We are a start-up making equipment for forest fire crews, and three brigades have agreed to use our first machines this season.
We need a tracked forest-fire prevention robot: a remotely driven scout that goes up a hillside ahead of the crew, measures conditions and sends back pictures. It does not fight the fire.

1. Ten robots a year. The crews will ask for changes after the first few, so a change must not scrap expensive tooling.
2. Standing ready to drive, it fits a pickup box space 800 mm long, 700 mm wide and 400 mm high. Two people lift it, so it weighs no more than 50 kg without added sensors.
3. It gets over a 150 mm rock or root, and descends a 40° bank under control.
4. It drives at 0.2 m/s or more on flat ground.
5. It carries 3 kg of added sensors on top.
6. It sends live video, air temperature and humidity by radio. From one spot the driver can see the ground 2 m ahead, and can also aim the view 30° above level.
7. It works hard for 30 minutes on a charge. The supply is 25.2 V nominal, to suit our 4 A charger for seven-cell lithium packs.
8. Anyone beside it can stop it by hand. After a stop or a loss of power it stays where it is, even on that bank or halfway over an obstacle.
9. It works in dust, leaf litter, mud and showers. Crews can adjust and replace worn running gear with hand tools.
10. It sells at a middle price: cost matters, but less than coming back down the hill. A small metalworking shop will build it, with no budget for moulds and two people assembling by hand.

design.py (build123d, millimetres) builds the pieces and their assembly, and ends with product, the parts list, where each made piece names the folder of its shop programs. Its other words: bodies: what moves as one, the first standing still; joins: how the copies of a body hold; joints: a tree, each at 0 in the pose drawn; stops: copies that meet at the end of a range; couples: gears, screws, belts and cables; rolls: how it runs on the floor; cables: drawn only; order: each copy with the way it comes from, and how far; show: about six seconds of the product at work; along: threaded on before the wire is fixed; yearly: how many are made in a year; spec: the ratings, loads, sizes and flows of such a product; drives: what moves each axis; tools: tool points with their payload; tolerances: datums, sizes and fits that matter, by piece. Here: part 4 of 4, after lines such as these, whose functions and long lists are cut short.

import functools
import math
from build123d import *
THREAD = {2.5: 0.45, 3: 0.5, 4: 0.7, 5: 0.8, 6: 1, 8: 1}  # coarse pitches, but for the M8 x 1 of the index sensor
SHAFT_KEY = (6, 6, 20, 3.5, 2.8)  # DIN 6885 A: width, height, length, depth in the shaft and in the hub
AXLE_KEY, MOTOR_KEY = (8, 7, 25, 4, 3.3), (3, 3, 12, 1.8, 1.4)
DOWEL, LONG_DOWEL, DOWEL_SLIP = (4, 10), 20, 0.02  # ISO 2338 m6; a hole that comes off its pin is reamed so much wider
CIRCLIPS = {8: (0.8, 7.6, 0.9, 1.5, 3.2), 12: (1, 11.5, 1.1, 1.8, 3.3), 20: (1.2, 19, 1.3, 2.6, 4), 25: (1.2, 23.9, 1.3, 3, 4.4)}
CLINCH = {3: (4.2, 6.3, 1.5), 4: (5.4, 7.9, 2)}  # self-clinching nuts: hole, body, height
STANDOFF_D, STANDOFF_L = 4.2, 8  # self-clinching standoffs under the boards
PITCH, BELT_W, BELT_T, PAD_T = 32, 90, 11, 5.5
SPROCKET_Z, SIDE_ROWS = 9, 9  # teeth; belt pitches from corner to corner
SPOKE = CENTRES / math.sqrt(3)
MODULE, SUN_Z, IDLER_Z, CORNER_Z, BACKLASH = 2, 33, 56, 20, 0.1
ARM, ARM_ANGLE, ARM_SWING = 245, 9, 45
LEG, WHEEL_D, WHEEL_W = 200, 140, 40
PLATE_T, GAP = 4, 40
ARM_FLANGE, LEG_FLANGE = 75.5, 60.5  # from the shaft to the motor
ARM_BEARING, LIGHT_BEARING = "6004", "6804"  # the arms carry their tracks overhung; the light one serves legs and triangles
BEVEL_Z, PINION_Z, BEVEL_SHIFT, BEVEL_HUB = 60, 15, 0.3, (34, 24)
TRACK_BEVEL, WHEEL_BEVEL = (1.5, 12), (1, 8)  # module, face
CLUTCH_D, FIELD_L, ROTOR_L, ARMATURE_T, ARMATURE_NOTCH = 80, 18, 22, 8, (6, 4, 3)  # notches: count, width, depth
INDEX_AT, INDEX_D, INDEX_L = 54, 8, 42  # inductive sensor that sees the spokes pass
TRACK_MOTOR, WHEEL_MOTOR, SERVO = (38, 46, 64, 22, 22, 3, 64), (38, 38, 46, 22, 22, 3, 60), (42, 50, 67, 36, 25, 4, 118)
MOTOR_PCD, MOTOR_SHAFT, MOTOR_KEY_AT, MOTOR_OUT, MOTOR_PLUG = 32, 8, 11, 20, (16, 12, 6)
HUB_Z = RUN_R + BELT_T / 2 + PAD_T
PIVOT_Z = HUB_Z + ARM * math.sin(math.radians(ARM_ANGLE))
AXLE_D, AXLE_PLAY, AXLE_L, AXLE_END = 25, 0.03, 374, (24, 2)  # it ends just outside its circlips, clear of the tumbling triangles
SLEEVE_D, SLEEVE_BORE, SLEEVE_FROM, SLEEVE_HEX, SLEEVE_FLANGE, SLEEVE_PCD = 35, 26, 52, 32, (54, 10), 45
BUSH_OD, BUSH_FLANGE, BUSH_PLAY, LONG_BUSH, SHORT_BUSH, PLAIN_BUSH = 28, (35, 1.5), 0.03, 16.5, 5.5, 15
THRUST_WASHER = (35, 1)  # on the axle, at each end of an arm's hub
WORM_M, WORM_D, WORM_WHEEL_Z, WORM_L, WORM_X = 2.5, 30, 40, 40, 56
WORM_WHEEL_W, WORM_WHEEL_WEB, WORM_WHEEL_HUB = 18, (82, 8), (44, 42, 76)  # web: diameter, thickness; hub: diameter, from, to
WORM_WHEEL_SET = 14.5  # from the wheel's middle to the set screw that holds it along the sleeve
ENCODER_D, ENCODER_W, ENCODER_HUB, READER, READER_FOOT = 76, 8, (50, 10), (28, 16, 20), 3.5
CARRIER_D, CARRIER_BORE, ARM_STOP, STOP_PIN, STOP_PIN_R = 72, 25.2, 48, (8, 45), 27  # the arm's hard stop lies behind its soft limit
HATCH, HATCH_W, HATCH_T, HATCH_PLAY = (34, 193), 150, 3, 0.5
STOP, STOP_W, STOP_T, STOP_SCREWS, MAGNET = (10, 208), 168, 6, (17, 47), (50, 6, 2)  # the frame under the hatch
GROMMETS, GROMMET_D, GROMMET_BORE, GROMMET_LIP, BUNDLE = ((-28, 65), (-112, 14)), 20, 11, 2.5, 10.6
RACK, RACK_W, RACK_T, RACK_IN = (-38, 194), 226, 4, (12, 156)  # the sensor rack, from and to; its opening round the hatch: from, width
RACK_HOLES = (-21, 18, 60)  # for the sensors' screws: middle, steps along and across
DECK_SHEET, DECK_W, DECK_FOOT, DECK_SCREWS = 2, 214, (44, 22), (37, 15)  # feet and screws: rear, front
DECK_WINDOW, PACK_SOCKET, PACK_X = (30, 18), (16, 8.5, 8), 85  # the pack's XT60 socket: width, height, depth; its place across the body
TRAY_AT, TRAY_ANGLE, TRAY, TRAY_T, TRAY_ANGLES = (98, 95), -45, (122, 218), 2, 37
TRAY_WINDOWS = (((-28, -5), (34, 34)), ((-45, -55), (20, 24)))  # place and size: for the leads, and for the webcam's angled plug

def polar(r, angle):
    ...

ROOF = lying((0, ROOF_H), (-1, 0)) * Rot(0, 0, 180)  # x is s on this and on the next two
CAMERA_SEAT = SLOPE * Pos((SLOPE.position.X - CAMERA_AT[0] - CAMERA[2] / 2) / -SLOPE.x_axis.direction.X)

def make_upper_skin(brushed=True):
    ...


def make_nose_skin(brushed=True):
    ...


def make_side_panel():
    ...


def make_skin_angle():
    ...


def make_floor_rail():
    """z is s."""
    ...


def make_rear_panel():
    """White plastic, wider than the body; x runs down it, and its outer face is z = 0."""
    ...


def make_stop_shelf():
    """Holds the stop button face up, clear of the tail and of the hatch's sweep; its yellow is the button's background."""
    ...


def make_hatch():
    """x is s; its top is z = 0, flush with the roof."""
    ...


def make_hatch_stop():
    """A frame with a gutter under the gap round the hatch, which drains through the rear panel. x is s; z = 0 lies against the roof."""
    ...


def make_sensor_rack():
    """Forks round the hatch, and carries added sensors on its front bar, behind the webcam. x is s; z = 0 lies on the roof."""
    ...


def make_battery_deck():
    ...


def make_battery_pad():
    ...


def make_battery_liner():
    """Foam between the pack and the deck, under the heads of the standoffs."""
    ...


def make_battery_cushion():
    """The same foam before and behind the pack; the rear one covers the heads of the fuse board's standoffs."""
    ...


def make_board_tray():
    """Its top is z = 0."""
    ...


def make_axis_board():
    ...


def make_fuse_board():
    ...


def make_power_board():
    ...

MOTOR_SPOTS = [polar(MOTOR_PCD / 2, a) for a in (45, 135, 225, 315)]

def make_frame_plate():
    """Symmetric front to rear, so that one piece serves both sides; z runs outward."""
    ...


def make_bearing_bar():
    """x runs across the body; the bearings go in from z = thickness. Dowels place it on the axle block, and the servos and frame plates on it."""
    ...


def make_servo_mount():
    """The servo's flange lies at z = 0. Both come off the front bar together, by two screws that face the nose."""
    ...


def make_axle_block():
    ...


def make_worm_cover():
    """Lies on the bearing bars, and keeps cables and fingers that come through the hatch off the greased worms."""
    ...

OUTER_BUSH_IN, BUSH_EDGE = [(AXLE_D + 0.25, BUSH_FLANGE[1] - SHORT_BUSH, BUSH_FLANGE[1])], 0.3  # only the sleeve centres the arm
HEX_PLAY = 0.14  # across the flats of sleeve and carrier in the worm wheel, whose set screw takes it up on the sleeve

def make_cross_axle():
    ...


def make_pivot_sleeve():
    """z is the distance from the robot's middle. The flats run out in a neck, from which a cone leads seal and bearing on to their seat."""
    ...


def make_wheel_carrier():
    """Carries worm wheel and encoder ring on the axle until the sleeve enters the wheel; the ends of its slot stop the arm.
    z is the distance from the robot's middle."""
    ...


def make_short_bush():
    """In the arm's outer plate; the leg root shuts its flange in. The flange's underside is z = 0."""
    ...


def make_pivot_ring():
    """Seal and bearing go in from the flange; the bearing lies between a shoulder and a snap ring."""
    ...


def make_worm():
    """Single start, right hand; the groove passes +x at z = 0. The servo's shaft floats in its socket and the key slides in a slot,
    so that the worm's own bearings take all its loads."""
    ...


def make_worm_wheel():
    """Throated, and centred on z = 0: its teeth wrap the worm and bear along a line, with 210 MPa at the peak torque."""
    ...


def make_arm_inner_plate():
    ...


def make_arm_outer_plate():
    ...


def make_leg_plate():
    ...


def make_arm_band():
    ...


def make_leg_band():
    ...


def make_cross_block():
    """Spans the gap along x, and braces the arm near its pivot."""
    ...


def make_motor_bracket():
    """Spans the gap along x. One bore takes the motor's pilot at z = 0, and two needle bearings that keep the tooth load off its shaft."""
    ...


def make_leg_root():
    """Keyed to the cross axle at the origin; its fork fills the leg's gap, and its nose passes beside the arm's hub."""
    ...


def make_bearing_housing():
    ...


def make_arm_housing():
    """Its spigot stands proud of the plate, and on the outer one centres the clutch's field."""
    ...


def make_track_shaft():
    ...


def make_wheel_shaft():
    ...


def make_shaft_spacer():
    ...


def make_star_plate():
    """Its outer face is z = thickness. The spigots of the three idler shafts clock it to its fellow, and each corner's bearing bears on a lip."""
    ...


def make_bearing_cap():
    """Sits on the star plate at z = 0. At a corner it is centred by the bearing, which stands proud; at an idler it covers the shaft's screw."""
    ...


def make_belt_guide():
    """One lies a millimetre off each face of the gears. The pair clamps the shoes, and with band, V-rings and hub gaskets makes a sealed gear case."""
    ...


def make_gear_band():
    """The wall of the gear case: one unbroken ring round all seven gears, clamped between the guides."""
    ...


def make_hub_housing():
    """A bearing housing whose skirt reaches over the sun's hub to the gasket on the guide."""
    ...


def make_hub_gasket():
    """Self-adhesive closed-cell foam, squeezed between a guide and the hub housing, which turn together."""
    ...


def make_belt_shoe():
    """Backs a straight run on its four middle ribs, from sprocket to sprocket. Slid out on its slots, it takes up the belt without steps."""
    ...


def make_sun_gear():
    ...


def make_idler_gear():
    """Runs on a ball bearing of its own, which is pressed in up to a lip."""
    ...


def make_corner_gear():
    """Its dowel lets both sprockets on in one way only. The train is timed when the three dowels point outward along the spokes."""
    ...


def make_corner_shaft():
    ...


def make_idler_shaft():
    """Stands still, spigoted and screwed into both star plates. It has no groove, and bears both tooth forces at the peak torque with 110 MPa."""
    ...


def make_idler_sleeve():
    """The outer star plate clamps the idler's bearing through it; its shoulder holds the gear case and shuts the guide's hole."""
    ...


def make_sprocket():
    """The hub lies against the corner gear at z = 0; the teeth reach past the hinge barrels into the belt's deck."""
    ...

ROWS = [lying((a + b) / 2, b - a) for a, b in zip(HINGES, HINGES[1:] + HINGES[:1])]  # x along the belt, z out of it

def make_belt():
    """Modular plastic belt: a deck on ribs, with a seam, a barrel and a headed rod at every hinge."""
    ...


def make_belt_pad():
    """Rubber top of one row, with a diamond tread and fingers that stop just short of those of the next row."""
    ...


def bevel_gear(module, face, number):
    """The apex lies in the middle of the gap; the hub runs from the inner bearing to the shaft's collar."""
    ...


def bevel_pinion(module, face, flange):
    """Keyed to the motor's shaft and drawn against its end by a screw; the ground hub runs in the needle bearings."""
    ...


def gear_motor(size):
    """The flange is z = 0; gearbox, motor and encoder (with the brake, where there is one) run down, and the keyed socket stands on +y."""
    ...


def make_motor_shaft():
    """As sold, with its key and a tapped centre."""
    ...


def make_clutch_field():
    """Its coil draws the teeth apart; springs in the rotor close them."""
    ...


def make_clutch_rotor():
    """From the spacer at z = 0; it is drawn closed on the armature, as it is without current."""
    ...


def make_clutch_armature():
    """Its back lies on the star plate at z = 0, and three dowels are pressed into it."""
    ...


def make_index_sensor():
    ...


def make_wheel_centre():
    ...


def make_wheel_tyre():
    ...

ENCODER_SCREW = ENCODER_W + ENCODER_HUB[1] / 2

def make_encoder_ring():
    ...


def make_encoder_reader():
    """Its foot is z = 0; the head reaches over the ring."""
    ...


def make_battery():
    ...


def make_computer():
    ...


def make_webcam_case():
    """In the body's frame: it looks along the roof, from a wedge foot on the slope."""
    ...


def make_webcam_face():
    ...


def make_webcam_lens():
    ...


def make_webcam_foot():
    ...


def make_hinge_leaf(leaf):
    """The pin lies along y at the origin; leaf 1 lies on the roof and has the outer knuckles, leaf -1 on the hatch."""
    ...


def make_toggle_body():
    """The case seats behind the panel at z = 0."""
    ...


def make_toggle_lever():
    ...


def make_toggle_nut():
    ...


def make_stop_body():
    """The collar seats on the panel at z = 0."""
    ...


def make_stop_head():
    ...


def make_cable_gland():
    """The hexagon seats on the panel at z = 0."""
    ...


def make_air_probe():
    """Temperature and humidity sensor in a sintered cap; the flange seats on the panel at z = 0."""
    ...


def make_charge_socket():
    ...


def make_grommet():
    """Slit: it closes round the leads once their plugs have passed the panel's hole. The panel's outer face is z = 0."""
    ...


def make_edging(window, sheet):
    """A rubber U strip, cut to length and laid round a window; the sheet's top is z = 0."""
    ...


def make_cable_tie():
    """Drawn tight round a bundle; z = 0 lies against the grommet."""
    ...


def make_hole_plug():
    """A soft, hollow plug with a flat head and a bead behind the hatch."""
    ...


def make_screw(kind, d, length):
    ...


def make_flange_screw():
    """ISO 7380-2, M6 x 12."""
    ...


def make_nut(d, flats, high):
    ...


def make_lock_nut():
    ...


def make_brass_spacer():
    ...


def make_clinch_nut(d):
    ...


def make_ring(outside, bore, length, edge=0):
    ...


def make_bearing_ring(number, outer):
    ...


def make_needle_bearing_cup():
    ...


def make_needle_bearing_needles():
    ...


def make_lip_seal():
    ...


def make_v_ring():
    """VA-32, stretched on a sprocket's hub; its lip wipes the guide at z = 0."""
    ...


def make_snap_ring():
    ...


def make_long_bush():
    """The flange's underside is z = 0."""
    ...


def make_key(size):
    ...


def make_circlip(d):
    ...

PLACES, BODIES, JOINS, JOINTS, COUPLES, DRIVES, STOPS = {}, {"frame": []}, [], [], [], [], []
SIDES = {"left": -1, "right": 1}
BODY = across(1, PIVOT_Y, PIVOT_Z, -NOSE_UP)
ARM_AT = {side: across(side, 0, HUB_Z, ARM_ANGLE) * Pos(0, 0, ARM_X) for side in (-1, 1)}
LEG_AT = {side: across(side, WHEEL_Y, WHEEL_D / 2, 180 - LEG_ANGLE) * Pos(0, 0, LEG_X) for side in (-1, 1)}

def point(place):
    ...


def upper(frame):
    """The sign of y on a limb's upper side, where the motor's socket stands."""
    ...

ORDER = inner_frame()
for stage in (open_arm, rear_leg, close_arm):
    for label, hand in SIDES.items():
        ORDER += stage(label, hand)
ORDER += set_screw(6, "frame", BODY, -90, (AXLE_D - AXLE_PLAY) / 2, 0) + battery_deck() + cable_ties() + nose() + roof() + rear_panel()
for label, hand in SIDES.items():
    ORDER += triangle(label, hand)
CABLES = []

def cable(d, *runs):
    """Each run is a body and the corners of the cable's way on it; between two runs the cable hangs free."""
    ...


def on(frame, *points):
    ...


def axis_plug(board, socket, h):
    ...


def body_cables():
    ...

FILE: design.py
def limb_cables(name, side):
    board, arm = 1 + side, f"{name} arm"
    track, wheel = (1, 2)[::side]  # the outer channel serves the track
    flank = lambda *points: on(BODY, *[(s, h, side * x) for s, h, x in points])
    limb = lambda frame, *points: on(frame, *[(u, upper(frame) * v, z) for u, v, z in points])
    (s1, h1), (s2, h2) = GROMMETS
    # through the upper grommet: the wheel motor's two leads and the track motor's supply
    for d, socket, ds, dh, lane, x, z, out in ((4, f"motor {wheel}", 2.3, 2, 21, 80, 16, 160), (3.5, f"encoder {wheel}", -2.3, 2, 33, 75, 24, 172)):
        way = axis_plug(board, socket, lane) + flank((-100, lane, x), (s1 + ds, lane + 4, x), (s1 + ds, h1 + dh, x), (s1 + ds, h1 + dh, out))
        u, top = LEG_FLANGE + WHEEL_MOTOR[6], WHEEL_MOTOR[0] / 2 + MOTOR_PLUG[2]
        cable(d, ("frame", way + limb(LEG_AT[side], (u, top + 40, z), (u, top, z))))
    u, top = ARM_FLANGE + TRACK_MOTOR[6] + MOTOR_PLUG[1] / 2, TRACK_MOTOR[0] / 2 + MOTOR_PLUG[2] / 2
    way = axis_plug(board, f"motor {track}", 27) + flank((-100, 27, 86), (s1, 27, 86), (s1, h1 - 3, 86), (s1, h1 - 3, 117))
    cable(4.5, ("frame", way), (arm, limb(ARM_AT[side], (246, 38, 34), (212, 31, 27), (185, 31, 24), (160, top, 24), (u, top, 24))))
    # through the lower grommet: the track motor's encoder and brake, the clutch and the index sensor; a loop on the arm pays out as it swings
    leads = (
        (3.5, f"encoder {track}", 0, -3, 15.5, (100, 92), ((200, 50, 1), (212, 46, 8), (204, 33, 15), (176, top + 1, 16), (160, top, 16), (u, top, 16))),
        (3, f"aid {track}", -2.3, 2, 21, (94, 87), ((198, 63, 8), (213, 55, 17), (204, 43, 30), (178, 38, 36), (140, 25, 37), (106, 25, 37), (96, 38, 37), (84, 38, 55), (55, 26, 55), (*polar(CLUTCH_D / 2, 25), 55))),
        (3, f"aid {wheel}", 2.3, 2, 24, (79.5, 79.5), ((196, 56, 6), (208, 50, 14), (200, 40, 26), (176, 34, 33), (140, 21, 35), (102, 21, 35), (88, 35.5, 35), (76, 35.5, 50), (76, 0, 50), (INDEX_AT + INDEX_D / 2, 0, 50))),
    )
    for d, socket, ds, dh, lane, (first, x), ends in leads:
        way = axis_plug(board, socket, lane) + flank((-200, lane, first), (s2 + ds, h2 + dh, x), (s2 + ds, h2 + dh, 117))
        cable(d, ("frame", way), (arm, limb(ARM_AT[side], *ends)))


body_cables()
for label, hand in SIDES.items():
    limb_cables(label, hand)


def copies(piece, shape):
    return [place * shape for place in PLACES[piece]]


if __name__ == "__main__":
    assembly = Compound(children=[
        *copies("Nose skin", make_nose_skin()),  # Nose skin
        *copies("Upper skin", make_upper_skin()),  # Upper skin
        *copies("Side panel", make_side_panel()),  # Side panel
        *copies("Skin angle", make_skin_angle()),  # Skin angle
        *copies("Floor rail", make_floor_rail()),  # Floor rail
        *copies("Rear panel", make_rear_panel()),  # Rear panel
        *copies("Stop shelf", make_stop_shelf()),  # Stop shelf
        *copies("Hatch", make_hatch()),  # Hatch
        *copies("Hatch stop", make_hatch_stop()),  # Hatch stop
        *copies("Sensor rack", make_sensor_rack()),  # Sensor rack
        *copies("Battery deck", make_battery_deck()),  # Battery deck
        *copies("Battery pad", make_battery_pad()),  # Battery pad
        *copies("Battery liner", make_battery_liner()),  # Battery liner
        *copies("Battery cushion", make_battery_cushion()),  # Battery cushion
        *copies("Board tray", make_board_tray()),  # Board tray
        *copies("Axis board", make_axis_board()),  # Axis board
        *copies("Power board", make_power_board()),  # Power board
        *copies("Fuse board", make_fuse_board()),  # Fuse board
        *copies("Frame plate", make_frame_plate()),  # Frame plate
        *copies("Bearing bar", make_bearing_bar()),  # Bearing bar
        *copies("Servo mount", make_servo_mount()),  # Servo mount
        *copies("Axle block", make_axle_block()),  # Axle block
        *copies("Worm cover", make_worm_cover()),  # Worm cover
        *copies("Cross axle", make_cross_axle()),  # Cross axle
        *copies("Pivot sleeve", make_pivot_sleeve()),  # Pivot sleeve
        *copies("Wheel carrier", make_wheel_carrier()),  # Wheel carrier
        *copies("Short bush", make_short_bush()),  # Short bush
        *copies("Pivot ring", make_pivot_ring()),  # Pivot ring
        *copies("Worm", make_worm()),  # Worm
        *copies("Worm wheel", make_worm_wheel()),  # Worm wheel
        *copies("Arm inner plate", make_arm_inner_plate()),  # Arm inner plate
        *copies("Arm outer plate", make_arm_outer_plate()),  # Arm outer plate
        *copies("Leg plate", make_leg_plate()),  # Leg plate
        *copies("Arm band", make_arm_band()),  # Arm band
        *copies("Leg band", make_leg_band()),  # Leg band
        *copies("Cross block", make_cross_block()),  # Cross block
        *copies("Motor bracket", make_motor_bracket()),  # Motor bracket
        *copies("Leg root", make_leg_root()),  # Leg root
        *copies("Bearing housing", make_bearing_housing()),  # Bearing housing
        *copies("Arm housing", make_arm_housing()),  # Arm housing
        *copies("Hub housing", make_hub_housing()),  # Hub housing
        *copies("Track shaft", make_track_shaft()),  # Track shaft
        *copies("Wheel shaft", make_wheel_shaft()),  # Wheel shaft
        *copies("Shaft spacer", make_shaft_spacer()),  # Shaft spacer
        *copies("Star plate", make_star_plate()),  # Star plate
        *copies("Bearing cap", make_bearing_cap()),  # Bearing cap
        *copies("Belt guide", make_belt_guide()),  # Belt guide
        *copies("Gear band", make_gear_band()),  # Gear band
        *copies("Hub gasket", make_hub_gasket()),  # Hub gasket
        *copies("Belt shoe", make_belt_shoe()),  # Belt shoe
        *copies("Sun gear", make_sun_gear()),  # Sun gear
        *copies("Idler gear", make_idler_gear()),  # Idler gear
        *copies("Corner gear", make_corner_gear()),  # Corner gear
        *copies("Idler shaft", make_idler_shaft()),  # Idler shaft
        *copies("Idler sleeve", make_idler_sleeve()),  # Idler sleeve
        *copies("Corner shaft", make_corner_shaft()),  # Corner shaft
        *copies("Sprocket", make_sprocket()),  # Sprocket
        *copies("Belt", make_belt()),  # Belt
        *copies("Belt pad", make_belt_pad()),  # Belt pad
        *copies("Wheel centre", make_wheel_centre()),  # Wheel centre
        *copies("Wheel tyre", make_wheel_tyre()),  # Wheel tyre
        *copies("Servo", gear_motor(SERVO)),  # Servo
        *copies("Servo shaft", make_motor_shaft()),  # Servo shaft
        *copies("Track motor", gear_motor(TRACK_MOTOR)),  # Track motor
        *copies("Track motor shaft", make_motor_shaft()),  # Track motor shaft
        *copies("Wheel motor", gear_motor(WHEEL_MOTOR)),  # Wheel motor
        *copies("Wheel motor shaft", make_motor_shaft()),  # Wheel motor shaft
        *copies("Track bevel gear", bevel_gear(*TRACK_BEVEL, ARM_BEARING)),  # Track bevel gear
        *copies("Track bevel pinion", bevel_pinion(*TRACK_BEVEL, ARM_FLANGE)),  # Track bevel pinion
        *copies("Wheel bevel gear", bevel_gear(*WHEEL_BEVEL, LIGHT_BEARING)),  # Wheel bevel gear
        *copies("Wheel bevel pinion", bevel_pinion(*WHEEL_BEVEL, LEG_FLANGE)),  # Wheel bevel pinion

        *copies("Clutch field", make_clutch_field()),  # Clutch field
        *copies("Clutch rotor", make_clutch_rotor()),  # Clutch rotor
        *copies("Clutch armature", make_clutch_armature()),  # Clutch armature
        *copies("Index sensor", make_index_sensor()),  # Index sensor
        *copies("Encoder ring", make_encoder_ring()),  # Encoder ring
        *copies("Encoder reader", make_encoder_reader()),  # Encoder reader
        *copies("Battery", make_battery()),  # Battery
        *copies("Computer", make_computer()),  # Computer
        *copies("Webcam case", make_webcam_case()),  # Webcam case
        *copies("Webcam face", make_webcam_face()),  # Webcam face
        *copies("Webcam lens", make_webcam_lens()),  # Webcam lens
        *copies("Webcam foot", make_webcam_foot()),  # Webcam foot
        *copies("Hinge roof leaf", make_hinge_leaf(1)),  # Hinge roof leaf
        *copies("Hinge hatch leaf", make_hinge_leaf(-1)),  # Hinge hatch leaf
        *copies("Toggle switch", make_toggle_body()),  # Toggle switch
        *copies("Toggle lever", make_toggle_lever()),  # Toggle lever
        *copies("Toggle nut", make_toggle_nut()),  # Toggle nut
        *copies("Stop button", make_stop_body()),  # Stop button
        *copies("Stop button head", make_stop_head()),  # Stop button head
        *copies("Stop nut", make_nut(22, 27, 4)),  # Stop nut
        *copies("Cable gland", make_cable_gland()),  # Cable gland
        *copies("Gland nut", make_nut(12, 15, 3)),  # Gland nut
        *copies("Air probe", make_air_probe()),  # Air probe
        *copies("Charge socket", make_charge_socket()),  # Charge socket
        *copies("Panel nut", make_nut(12, 15, 3)),  # Panel nut
        *copies("Grommet", make_grommet()),  # Grommet
        *copies("Deck edging", make_edging(DECK_WINDOW, DECK_SHEET)),  # Deck edging
        *copies("Tray edging", make_edging(TRAY_WINDOWS[0][1], TRAY_T)),  # Tray edging
        *copies("Hole plug", make_hole_plug()),  # Hole plug
        *copies("Magnet", make_ring(MAGNET[1], 0, MAGNET[2], 0.2)),  # Magnet
        *copies("Lip seal", make_lip_seal()),  # Lip seal
        *copies("V-ring", make_v_ring()),  # V-ring
        *copies("Snap ring", make_snap_ring()),  # Snap ring
        *copies("Long bush", make_long_bush()),  # Long bush
        *copies("Plain bush", make_ring(BUSH_OD, AXLE_D + BUSH_PLAY, PLAIN_BUSH, BUSH_EDGE)),  # Plain bush
        *copies("Needle bearing cup", make_needle_bearing_cup()),  # Needle bearing cup
        *copies("Needle bearing needles", make_needle_bearing_needles()),  # Needle bearing needles
        *copies("Dowel pin", make_ring(DOWEL[0], 0, DOWEL[1], 0.4)),  # Dowel pin
        *copies("Long dowel", make_ring(DOWEL[0], 0, LONG_DOWEL, 0.4)),  # Long dowel
        *copies("Stop pin", make_ring(STOP_PIN[0], 0, STOP_PIN[1], 0.8)),  # Stop pin
        *copies("Thrust washer", make_ring(THRUST_WASHER[0], AXLE_D + 0.1, THRUST_WASHER[1])),  # Thrust washer
        *copies("Cable tie", make_cable_tie()),  # Cable tie
        *copies("Shaft key", make_key(SHAFT_KEY)),  # Shaft key
        *copies("Axle key", make_key(AXLE_KEY)),  # Axle key
        *copies("Circlip 8", make_circlip(8)),  # Circlip 8
        *copies("Circlip 12", make_circlip(12)),  # Circlip 12
        *copies("Circlip 20", make_circlip(20)),  # Circlip 20
        *copies("Circlip 25", make_circlip(25)),  # Circlip 25
        *copies("Brass spacer", make_brass_spacer()),  # Brass spacer
        *copies("Brass screw M3x6", make_screw("ISO7045", 3, 6)),  # Brass screw M3x6
        *copies("Lock nut M3", make_lock_nut()),  # Lock nut M3
        *copies("Clinch nut M3", make_clinch_nut(3)),  # Clinch nut M3
        *copies("Clinch nut M4", make_clinch_nut(4)),  # Clinch nut M4
        *copies("Standoff M2.5x8", make_ring(STANDOFF_D, 2.5, STANDOFF_L)),  # Standoff M2.5x8
        *copies("Standoff M3x8", make_ring(STANDOFF_D, 3, STANDOFF_L)),  # Standoff M3x8
        *copies("Bearing 698 inner ring", make_bearing_ring("698", False)),  # Bearing 698 inner ring
        *copies("Bearing 698 outer ring", make_bearing_ring("698", True)),  # Bearing 698 outer ring
        *copies("Bearing 6002 inner ring", make_bearing_ring("6002", False)),  # Bearing 6002 inner ring
        *copies("Bearing 6002 outer ring", make_bearing_ring("6002", True)),  # Bearing 6002 outer ring
        *copies("Bearing 6004 inner ring", make_bearing_ring("6004", False)),  # Bearing 6004 inner ring
        *copies("Bearing 6004 outer ring", make_bearing_ring("6004", True)),  # Bearing 6004 outer ring
        *copies("Bearing 6804 inner ring", make_bearing_ring("6804", False)),  # Bearing 6804 inner ring
        *copies("Bearing 6804 outer ring", make_bearing_ring("6804", True)),  # Bearing 6804 outer ring
        *copies("Bearing 6807 inner ring", make_bearing_ring("6807", False)),  # Bearing 6807 inner ring
        *copies("Bearing 6807 outer ring", make_bearing_ring("6807", True)),  # Bearing 6807 outer ring
        *copies("Cap screw M6x25", make_screw("ISO4762", 6, 25)),  # Cap screw M6x25
        *copies("Cap screw M4x14", make_screw("ISO4762", 4, 14)),  # Cap screw M4x14
        *copies("Pan screw M3x6", make_screw("ISO7045", 3, 6)),  # Pan screw M3x6
        *copies("Pan screw M3x8", make_screw("ISO7045", 3, 8)),  # Pan screw M3x8
        *copies("Countersunk screw M5x16", make_screw("ISO10642", 5, 16)),  # Countersunk screw M5x16
        *copies("Button screw M4x12", make_screw("ISO7380", 4, 12)),  # Button screw M4x12
        *copies("Pan screw M2.5x6", make_screw("ISO7045", 2.5, 6)),  # Pan screw M2.5x6
        *copies("Set screw M6x8", make_screw("ISO4026", 6, 8)),  # Set screw M6x8
        *copies("Button screw M4x10", make_screw("ISO7380", 4, 10)),  # Button screw M4x10
        *copies("Cap screw M3x12", make_screw("ISO4762", 3, 12)),  # Cap screw M3x12
        *copies("Set screw M4x6", make_screw("ISO4026", 4, 6)),  # Set screw M4x6
        *copies("Pan screw M3x5", make_screw("ISO7045", 3, 5)),  # Pan screw M3x5
        *copies("Button screw M4x6", make_screw("ISO7380", 4, 6)),  # Button screw M4x6
        *copies("Countersunk screw M4x10", make_screw("ISO10642", 4, 10)),  # Countersunk screw M4x10
        *copies("Pan screw M3x10", make_screw("ISO7045", 3, 10)),  # Pan screw M3x10
        *copies("Pan screw M3x12", make_screw("ISO7045", 3, 12)),  # Pan screw M3x12
        *copies("Pan screw M3x14", make_screw("ISO7045", 3, 14)),  # Pan screw M3x14
        *copies("Button screw M4x20", make_screw("ISO7380", 4, 20)),  # Button screw M4x20
        *copies("Cap screw M4x30", make_screw("ISO4762", 4, 30)),  # Cap screw M4x30
        *copies("Flange screw M6x12", make_flange_screw()),  # Flange screw M6x12
    ])


# ================================================================ product
def made(piece, material, finish, *threads, **more):
    return {piece: {"folder": piece.lower().replace(" ", "_"), "material": material, "finish": finish, **({"threads": list(threads)} if threads else {}), **more}}


def bought(name, material, finish, grams=None, *threads, **more):
    return {"bought": name, "material": material, "finish": finish, **({"grams": grams} if grams else {}), **({"threads": list(threads)} if threads else {}), **more}


def thread(d, start, end, spot=(0, 0), male=False, pitch=None):
    """Along z, through a spot."""
    return {"male": male, "d": d, "pitch": pitch or THREAD[d], "from": [*spot, start], "to": [*spot, end]}


def side_thread(d, start, end):
    return {"male": False, "d": d, "pitch": THREAD[d], "from": list(start), "to": list(end)}


def motor_unit(piece, name, size, grams):
    name, holes = name + ", shaft 8 with key 3 x 3", [thread(size[5], 0, -8, spot) for spot in MOTOR_SPOTS]
    return {piece: bought(name, "steel", "#141414 paint", grams - 10, *holes), f"{piece} shaft": bought(name, "steel", "steel", 10, thread(3, MOTOR_OUT, MOTOR_OUT - 8))}


def bevel_pair(kind, module):
    name = f"straight bevel gear module {module}, %d teeth, ratio 4, case-hardened, finished to order: keyed bore"
    steel = "case-hardening steel 16MnCr5", "blackened steel"
    return {f"{kind} bevel gear": bought(name % BEVEL_Z, *steel), f"{kind} bevel pinion": bought(name % PINION_Z + ", hub ground to 16 h6", *steel)}


SHEET, PLATE, STEEL, STAINLESS, ACETAL = "aluminium 5052-H32", "aluminium 6061-T6", "steel C45", "stainless steel 303", "acetal (POM)"
GEAR_STEEL = "alloy steel 42CrMo4"  # bar that is sold quenched and tempered to 300 HB: its flanks bear the rated torque through one idler
BELT = "plastic mat-top chain (modular belt), pitch 32, 90 wide, 36 links, diamond rubber top"
WHEEL = "polyurethane drive wheel 140 x 40, aluminium centre, bore 20 with keyway"
WEBCAM, HINGE, TOGGLE = "USB webcam 720p, 5 V 0.25 A, with foot", "brass butt hinge 60 x 28 x 1", "toggle switch M12 x 1, on-off-on, 30 V DC 10 A"
STOP_SWITCH, THIN_BEARING = "emergency stop button 22 mm, IP67, head 30, 2 NC, 30 V DC 4 A, latching, twist to release", "sealed ball bearing 6807-2RS, 35 x 47 x 7"
NEEDLE_BEARING = "drawn cup needle bearing HK1612, 16 x 22 x 12"
CLUTCH = "spring-applied electromagnetic tooth clutch 80 mm, 50 N m, released by 24 V 0.7 A: "
WORM_SET = "matched worm gear set, module 2.5, ratio 40, right hand, finished to order: "
SCREWS = {"Pan screw": "ISO7045", "Button screw": "ISO7380", "Cap screw": "ISO4762", "Countersunk screw": "ISO10642", "Set screw": "ISO4026"}

PIECES = {
    **made("Nose skin", SHEET, "aluminium"),
    **made("Upper skin", SHEET, "aluminium"),
    **made("Side panel", SHEET, "aluminium"),
    **made("Skin angle", "aluminium 6063-T6", "aluminium"),
    **made("Floor rail", "aluminium 6063-T6", "aluminium"),
    **made("Rear panel", "ABS", "#e9e4d2 plastic"),
    **made("Stop shelf", SHEET, "#d8b400 paint"),
    **made("Hatch", "acrylic", "#0b0b0c plastic"),
    **made("Hatch stop", "ABS", "#1a1a1a plastic"),
    **made("Sensor rack", PLATE, "aluminium"),
    **made("Battery deck", SHEET, "aluminium"),
    **made("Battery pad", "foam", "black foam"),
    **made("Battery liner", "foam", "black foam"),
    **made("Battery cushion", "foam", "black foam"),
    **made("Board tray", SHEET, "aluminium"),
    **made("Axis board", "FR4", "green plastic"),
    **made("Power board", "FR4", "green plastic"),
    **made("Fuse board", "FR4", "green plastic"),
    **made("Frame plate", PLATE, "aluminium"),
    **made("Bearing bar", PLATE, "aluminium"),
    **made("Servo mount", PLATE, "aluminium"),
    **made("Axle block", PLATE, "aluminium"),
    **made("Worm cover", SHEET, "aluminium"),
    **made("Cross axle", STEEL, "nickel"),
    **made("Pivot sleeve", STEEL, "zinc steel"),
    **made("Wheel carrier", PLATE, "aluminium"),
    **made("Short bush", ACETAL, "#dedbcc plastic"),
    **made("Pivot ring", PLATE, "aluminium"),
    **made("Arm inner plate", PLATE, "aluminium"),
    **made("Arm outer plate", PLATE, "aluminium"),
    **made("Leg plate", PLATE, "aluminium"),
    **made("Arm band", SHEET, "#0b0b0c paint"),
    **made("Leg band", SHEET, "#0b0b0c paint"),
    **made("Cross block", PLATE, "aluminium"),
    **made("Motor bracket", PLATE, "black anodised aluminium"),
    **made("Leg root", PLATE, "aluminium"),
    **made("Bearing housing", PLATE, "aluminium"),
    **made("Arm housing", PLATE, "aluminium"),
    **made("Hub housing", PLATE, "aluminium"),
    **made("Track shaft", STEEL, "zinc steel"),
    **made("Wheel shaft", STEEL, "zinc steel"),
    **made("Shaft spacer", PLATE, "aluminium"),
    **made("Star plate", PLATE, "aluminium"),
    **made("Bearing cap", ACETAL, "#dedbcc plastic"),
    **made("Belt guide", SHEET, "black anodised aluminium"),
    **made("Gear band", PLATE, "black anodised aluminium"),
    **made("Hub gasket", "foam", "black foam"),
    **made("Belt shoe", "PA6", "#1a1a1a plastic"),
    **made("Sun gear", GEAR_STEEL, "zinc steel"),
    **made("Idler gear", GEAR_STEEL, "zinc steel"),
    **made("Corner gear", GEAR_STEEL, "zinc steel"),
    **made("Idler shaft", STAINLESS, "stainless steel"),
    **made("Idler sleeve", PLATE, "aluminium"),
    **made("Corner shaft", STAINLESS, "stainless steel"),
    **made("Sprocket", ACETAL, "#1a1a1a plastic"),
    "Belt": bought(BELT, ACETAL, "#8d9096 plastic"),
    "Belt pad": bought(BELT, "rubber", "#4a4640 rubber"),
    "Wheel centre": bought(WHEEL, "aluminium", "aluminium"),
    "Wheel tyre": bought(WHEEL, "TPU", "#16301f rubber"),
    **motor_unit("Servo", "planetary gear motor 42 mm, 24 V 2.8 A, 110 rpm, 2.7 N m, encoder, spring brake", SERVO, 840),
    **motor_unit("Track motor", "precision planetary gear motor 38 mm, coreless, 24 V 100 W 5 A, 120 rpm, 6.5 N m, encoder, spring brake", TRACK_MOTOR, 850),
    **motor_unit("Wheel motor", "planetary gear motor 38 mm, 24 V 30 W 1.6 A, 135 rpm, 1.6 N m, encoder, spring brake", WHEEL_MOTOR, 600),
    **bevel_pair("Track", TRACK_BEVEL[0]),
    **bevel_pair("Wheel", WHEEL_BEVEL[0]),
    "Worm": bought(WORM_SET + "worm shaft, case-hardened and ground, journals 15", "case-hardening steel 16MnCr5", "steel"),
    "Worm wheel": bought(WORM_SET + "throated CuSn12 wheel, hexagon bore 32, hub tapped M6", "phosphor bronze", "bronze", None, side_thread(6, (0, WORM_WHEEL_HUB[0] / 2, WORM_WHEEL_SET), (0, SLEEVE_HEX / 2, WORM_WHEEL_SET))),
    "Clutch field": bought(CLUTCH + "stationary field", "steel", "blackened steel", 420),
    "Clutch rotor": bought(CLUTCH + "rotor with its springs", "steel", "blackened steel"),
    "Clutch armature": bought(CLUTCH + "toothed armature", "steel", "blackened steel"),
    "Index sensor": bought("inductive proximity sensor M8 x 1, factor 1, range 3 mm, 10 to 30 V, PNP, side lead", "stainless steel", "stainless steel", 15, thread(INDEX_D, PLATE_T, 0, male=True)),
    "Encoder ring": bought("absolute magnetic encoder ring 76, bore 35", "aluminium", "#303030 plastic", 95, side_thread(4, (0, ENCODER_HUB[0] / 2, ENCODER_SCREW), (0, SLEEVE_D / 2, ENCODER_SCREW))),
    "Encoder reader": bought("read head for an absolute magnetic ring, 5 V, SSI", "PA6", "black plastic", 12),
    "Battery": bought("lithium-ion pack 7S4P of 21700 cells, 25.2 V 16 Ah, 40 A, with protection board, thermistor and XT60 socket", "ABS", "#1f4f9e plastic", 2150),
    "Computer": bought("single-board computer 85 x 56 with Wi-Fi, 5 V 2.5 A", "FR4", "green plastic", 50),
    "Webcam case": bought(WEBCAM, "ABS", "#a9a9a6 plastic", 40),
    "Webcam face": bought(WEBCAM, "ABS", "#4a0c18 plastic", 4),
    "Webcam lens": bought(WEBCAM, "acrylic", "#0b0b0c plastic", 2),
    "Webcam foot": bought(WEBCAM, "ABS", "#151515 plastic", 20, side_thread(4, point(CAMERA_SEAT), point(CAMERA_SEAT * Pos(0, 0, 5)))),
    "Hinge roof leaf": bought(HINGE, "brass", "brass"),
    "Hinge hatch leaf": bought(HINGE, "brass", "brass"),
    "Toggle switch": bought(TOGGLE, "bakelite", "nickel", 22, thread(12, HATCH_T + 4, 0, male=True, pitch=1)),
    "Toggle lever": bought(TOGGLE, "brass", "nickel", 6),
    "Toggle nut": bought("dress nut M12 x 1, nickel-plated brass", "brass", "nickel", None, thread(12, 0, 3.5, pitch=1)),
    "Stop button": bought(STOP_SWITCH, "PA6", "#d8b400 plastic", 35, thread(22, 0, -13, male=True, pitch=1.5)),
    "Stop button head": bought(STOP_SWITCH, "PA6", "#c0281e plastic", 12),
    "Stop nut": bought("panel nut M22 x 1.5, 27 across flats", "brass", "nickel", None, thread(22, 0, 4, pitch=1.5)),
    "Cable gland": {"bought": "GLAND M12"},
    "Gland nut": bought("gland lock nut M12 x 1.5, 15 across flats", "brass", "nickel", None, thread(12, 0, 3, pitch=1.5)),
    "Air probe": bought("temperature and humidity probe M12 x 1, I2C, 3.3 V", "stainless steel", "stainless steel", 30, thread(12, 0, -14, male=True, pitch=1)),
    "Charge socket": bought("DC panel socket 5.5 x 2.5, M12 x 1, 30 V 5 A", "brass", "nickel", 8, thread(12, 0, -14, male=True, pitch=1)),
    "Panel nut": bought("panel nut M12 x 1, 15 across flats", "brass", "nickel", None, thread(12, 0, 3, pitch=1)),
    "Grommet": bought("split EPDM grommet with a tapered lip, hole 20, bore 11, panel 2", "rubber EPDM", "black rubber", flexible=True),
    **{f"{sheet} edging": bought(f"EPDM edge protection strip for 2 mm sheet, cut to {length}", "rubber EPDM", "black rubber", flexible=True) for sheet, length in (("Deck", 86), ("Tray", 126))},
    "Hole plug": bought("soft blanking plug for a 12 mm hole, 3 mm panel, EPDM", "rubber EPDM", "#0b0b0c rubber", flexible=True),
    "Magnet": {"bought": "MAGNET 6x2"},
    "Lip seal": bought("radial shaft seal 35 x 44 x 7, NBR", "rubber NBR", "black rubber", 7),
    "V-ring": bought("V-ring seal VA-32, NBR", "rubber NBR", "black rubber", flexible=True),
    "Snap ring": bought("snap ring for bores SB 47 x 1.5, groove 48.2 x 1.6", "stainless spring steel 301", "stainless steel", flexible=True),
    "Long bush": bought("flanged composite bush 25 x 28 x 16.5, flange 35", "steel", "zinc steel"),
    "Plain bush": bought("plain composite bush 25 x 28 x 15", "steel", "zinc steel"),
    "Needle bearing cup": bought(NEEDLE_BEARING, "case-hardened sheet steel", "steel", 6.6),
    "Needle bearing needles": bought(NEEDLE_BEARING, "bearing steel 100Cr6 needles in a steel cage", "steel", 5.4),
    "Dowel pin": {"bought": "ISO2338 4x10"},
    "Long dowel": {"bought": "ISO2338 4x20"},
    "Stop pin": {"bought": "ISO2338 8x45"},
    "Thrust washer": bought("shim washer DIN 988 25 x 35 x 1", "stainless steel", "stainless steel"),
    "Cable tie": bought("cable tie 2.5 x 100, nylon, 80 N", "PA6", "black plastic", 0.3, flexible=True),
    "Shaft key": bought("parallel key DIN6885 A 6 x 6 x 20, steel C45", STEEL, "steel"),
    "Axle key": bought("parallel key DIN6885 A 8 x 7 x 25, steel C45", STEEL, "steel"),
    **{f"Circlip {d}": bought(f"shaft circlip DIN 471 {d} x {thick}, groove {groove} x {width}", "stainless spring steel 301", "stainless steel", flexible=True) for d, (thick, groove, width, _, _) in CIRCLIPS.items()},
    "Brass spacer": bought("hexagon standoff M3 x 40, female-female, 5.5 across flats, brass", "brass", "brass", 8.16, thread(3, 0, 8), thread(3, GAP, GAP - 8)),
    "Brass screw M3x6": {"bought": "ISO7045 M3x6", "finish": "brass"},
    "Flange screw M6x12": bought("button head flange screw ISO 7380-2 M6 x 12, A2", "stainless steel", "stainless steel", None, thread(6, 0, -12, male=True)),
    "Lock nut M3": {"bought": "ISO10511 M3"},
    **{f"Clinch nut M{d}": {"bought": f"CLINCH M{d}"} for d in CLINCH},
    **{f"Standoff M{d}x8": {"bought": f"STANDOFF M{d}x8"} for d in (2.5, 3)},
    **{f"Bearing {number} {ring} ring": {"bought": f"BEARING {number}"} for number in ("698", "6002", "6004", "6804") for ring in ("inner", "outer")},
    **{f"Bearing 6807 {ring} ring": bought(THIN_BEARING, "steel", "steel", grams) for ring, grams in (("inner", 10), ("outer", 18))},
    **{piece: {"bought": piece.replace(kind, norm), "finish": "stainless steel"} for piece in PLACES for kind, norm in SCREWS.items() if piece.startswith(kind)},
}


def hexagon_flats(flats, z, band):
    """A point on each flat, and how closely it is held."""
    return [{"at": [*polar(flats / 2, a), z], "place": band} for a in range(30, 360, 60)]


def both(**moves):
    return {f"{name} {joint}": value for name in SIDES for joint, value in moves.items()}


def show():
    run_on, stride = 180, len(ROWS) * PITCH / 3
    wheel = lambda way: round(math.degrees(way / (WHEEL_D / 2)), 1)
    belt = run_on / 360 * SUN_Z / CORNER_Z * SPROCKET_Z * PITCH
    moves = [{"move": both(track=run_on, triangle=-run_on, wheel=wheel(belt)), "seconds": 1.4, "steady": True}]
    for turn in range(15, 121, 15):
        hub = SPOKE * math.cos(math.radians(60 - turn)) + HUB_Z - SPOKE / 2 + (5 if turn < 120 else 0)
        arm = round(math.degrees(math.asin((PIVOT_Z - hub) / ARM)) - ARM_ANGLE, 2)
        moves.append({"move": both(arm=arm, track=run_on + turn - arm, wheel=wheel(belt + stride * turn / 120)), "seconds": 0.45, "steady": True})
    return moves + [{"move": both(track=2 * run_on + 120, triangle=-2 * run_on, wheel=wheel(2 * belt + stride)), "seconds": 1.4, "steady": True}]


product = {
    "name": "Tracked forest-fire prevention robot",
    "yearly": 10,
    "pieces": PIECES,
    "bodies": BODIES,
    "joins": JOINS,
    "joints": JOINTS,
    "stops": STOPS,
    "couples": COUPLES,
    "drives": DRIVES,
    "tools": [{"on": "Sensor rack-1", "at": point(BODY * ROOF * Pos(RACK_HOLES[0], 0, RACK_T)), "payload_kg": 3}],  # added sensors on the roof
    # Rails:
    #   battery  25.2 V (29.4 full), 22 A with all at their rating and 33 A at their limits, from the pack's 40 A protection board
    #            by two 4 mm2 silicone cores, 135 long at most, to the 30 A fuse of the fuse board on the pack's own deck
    #   drives   25.2 V, 19 A and 30 A, through precharge and relay there, then a 15 A fuse and two 1.5 mm2 cores for each axis board (10.7 A at most)
    #   control  25.2 V, 3.7 A, 7.5 A fuse there, by the 6.5 mm feed (4 x 1 mm2) to the power board, and through the toggle (3 x 0.75 mm2) to both converters;
    #            through a 0.5 A resettable fuse and the stop button's first NC contact it holds the relay
    #   charge   4 A, from the rear socket by a 3.5 mm lead to the power board, and through a blocking diode and a 5 A fuse into the feed: the socket's pin is dead
    #   release  24 V, 2.6 A, from a 5 A converter through a 4 A fuse in a holder, the stop button's second contact and the 5.4 mm link (5 A contacts);
    #            it feeds all brakes and clutches, and wakes the bridges
    #   logic    25.2 V, 0.5 A resettable fuse, in the same link and never cut by the stop; each axis board makes its own 5 V from it
    #   computer 5 V, 3 A, from its converter; it feeds the webcam by USB (0.25 A) and the air probe (3.3 V), and reads the stop line and the drives' rail;
    #            by I2C it reads the probe, the pack's voltage, the release line and the tilt sensor, and commands the axis boards, which each shift it to 5 V
    # Each bridge limits its own current, and each lead to a coil or sensor has its own resettable fuse.
    # Left and right axis board, outer channel:
    #   track motor, 5 A (limit 8 A; 2.7 A backward on a closed clutch, which cannot lift the tail): bridge, 4.5 mm lead through the upper grommet
    #   its encoder (5 V) and spring brake (24 V, 0.2 A): counter input and coil switch, 3.5 mm lead through the lower grommet
    #   clutch, 0.7 A to open it: coil switch, 3 mm lead through the lower grommet
    # Left and right axis board, inner channel:
    #   wheel motor, 1.6 A (limit 2.7 A): bridge, 4 mm lead through the upper grommet
    #   its encoder (5 V) and spring brake (24 V, 0.2 A): counter input and coil switch, 3.5 mm lead through the upper grommet
    #   index sensor, 24 V: clamped input, 3 mm lead through the lower grommet
    # Middle axis board, one channel a side:
    #   servo, 2.8 A (limit 4.2 A): bridge, 4 mm lead
    #   its encoder (5 V) and spring brake (24 V, 0.2 A): counter input and coil switch, 3.5 mm lead; the arm's absolute encoder: SSI input, 3 mm lead
    # The boards' firmware and the computer's software are no part of this design.
    # The stop button drops the relay and the release line: springs close all six brakes and both clutches, so tracks, triangles and arms stay where they are.
    # The bridges stay off after a stop until the computer, which stays on, enables them again.
    "cables": CABLES,
    "rolls": {"along": [0, -1, 0], "wheels": [["left wheel", "Wheel tyre-1"], ["right wheel", "Wheel tyre-2"]], "driven_by": "left wheel"},
    "tolerances": {
        **{piece: {"features": hexagon_flats(SLEEVE_HEX - HEX_PLAY, z, 0.015)} for piece, z in (("Pivot sleeve", WORM_X), ("Wheel carrier", SLEEVE_FROM - 5))},
        "Worm wheel": {"features": hexagon_flats(SLEEVE_HEX, 0, 0.045)},
    },
    "order": ORDER,
    "show": show(),
    "spec": {
        "grams": 40000,
        "size": [598, 725, 360],
        "volts": 25.2,
        "loads": [{"joint": drive["joint"], "newton_metres": drive["peak"]} for drive in DRIVES],
    },
}
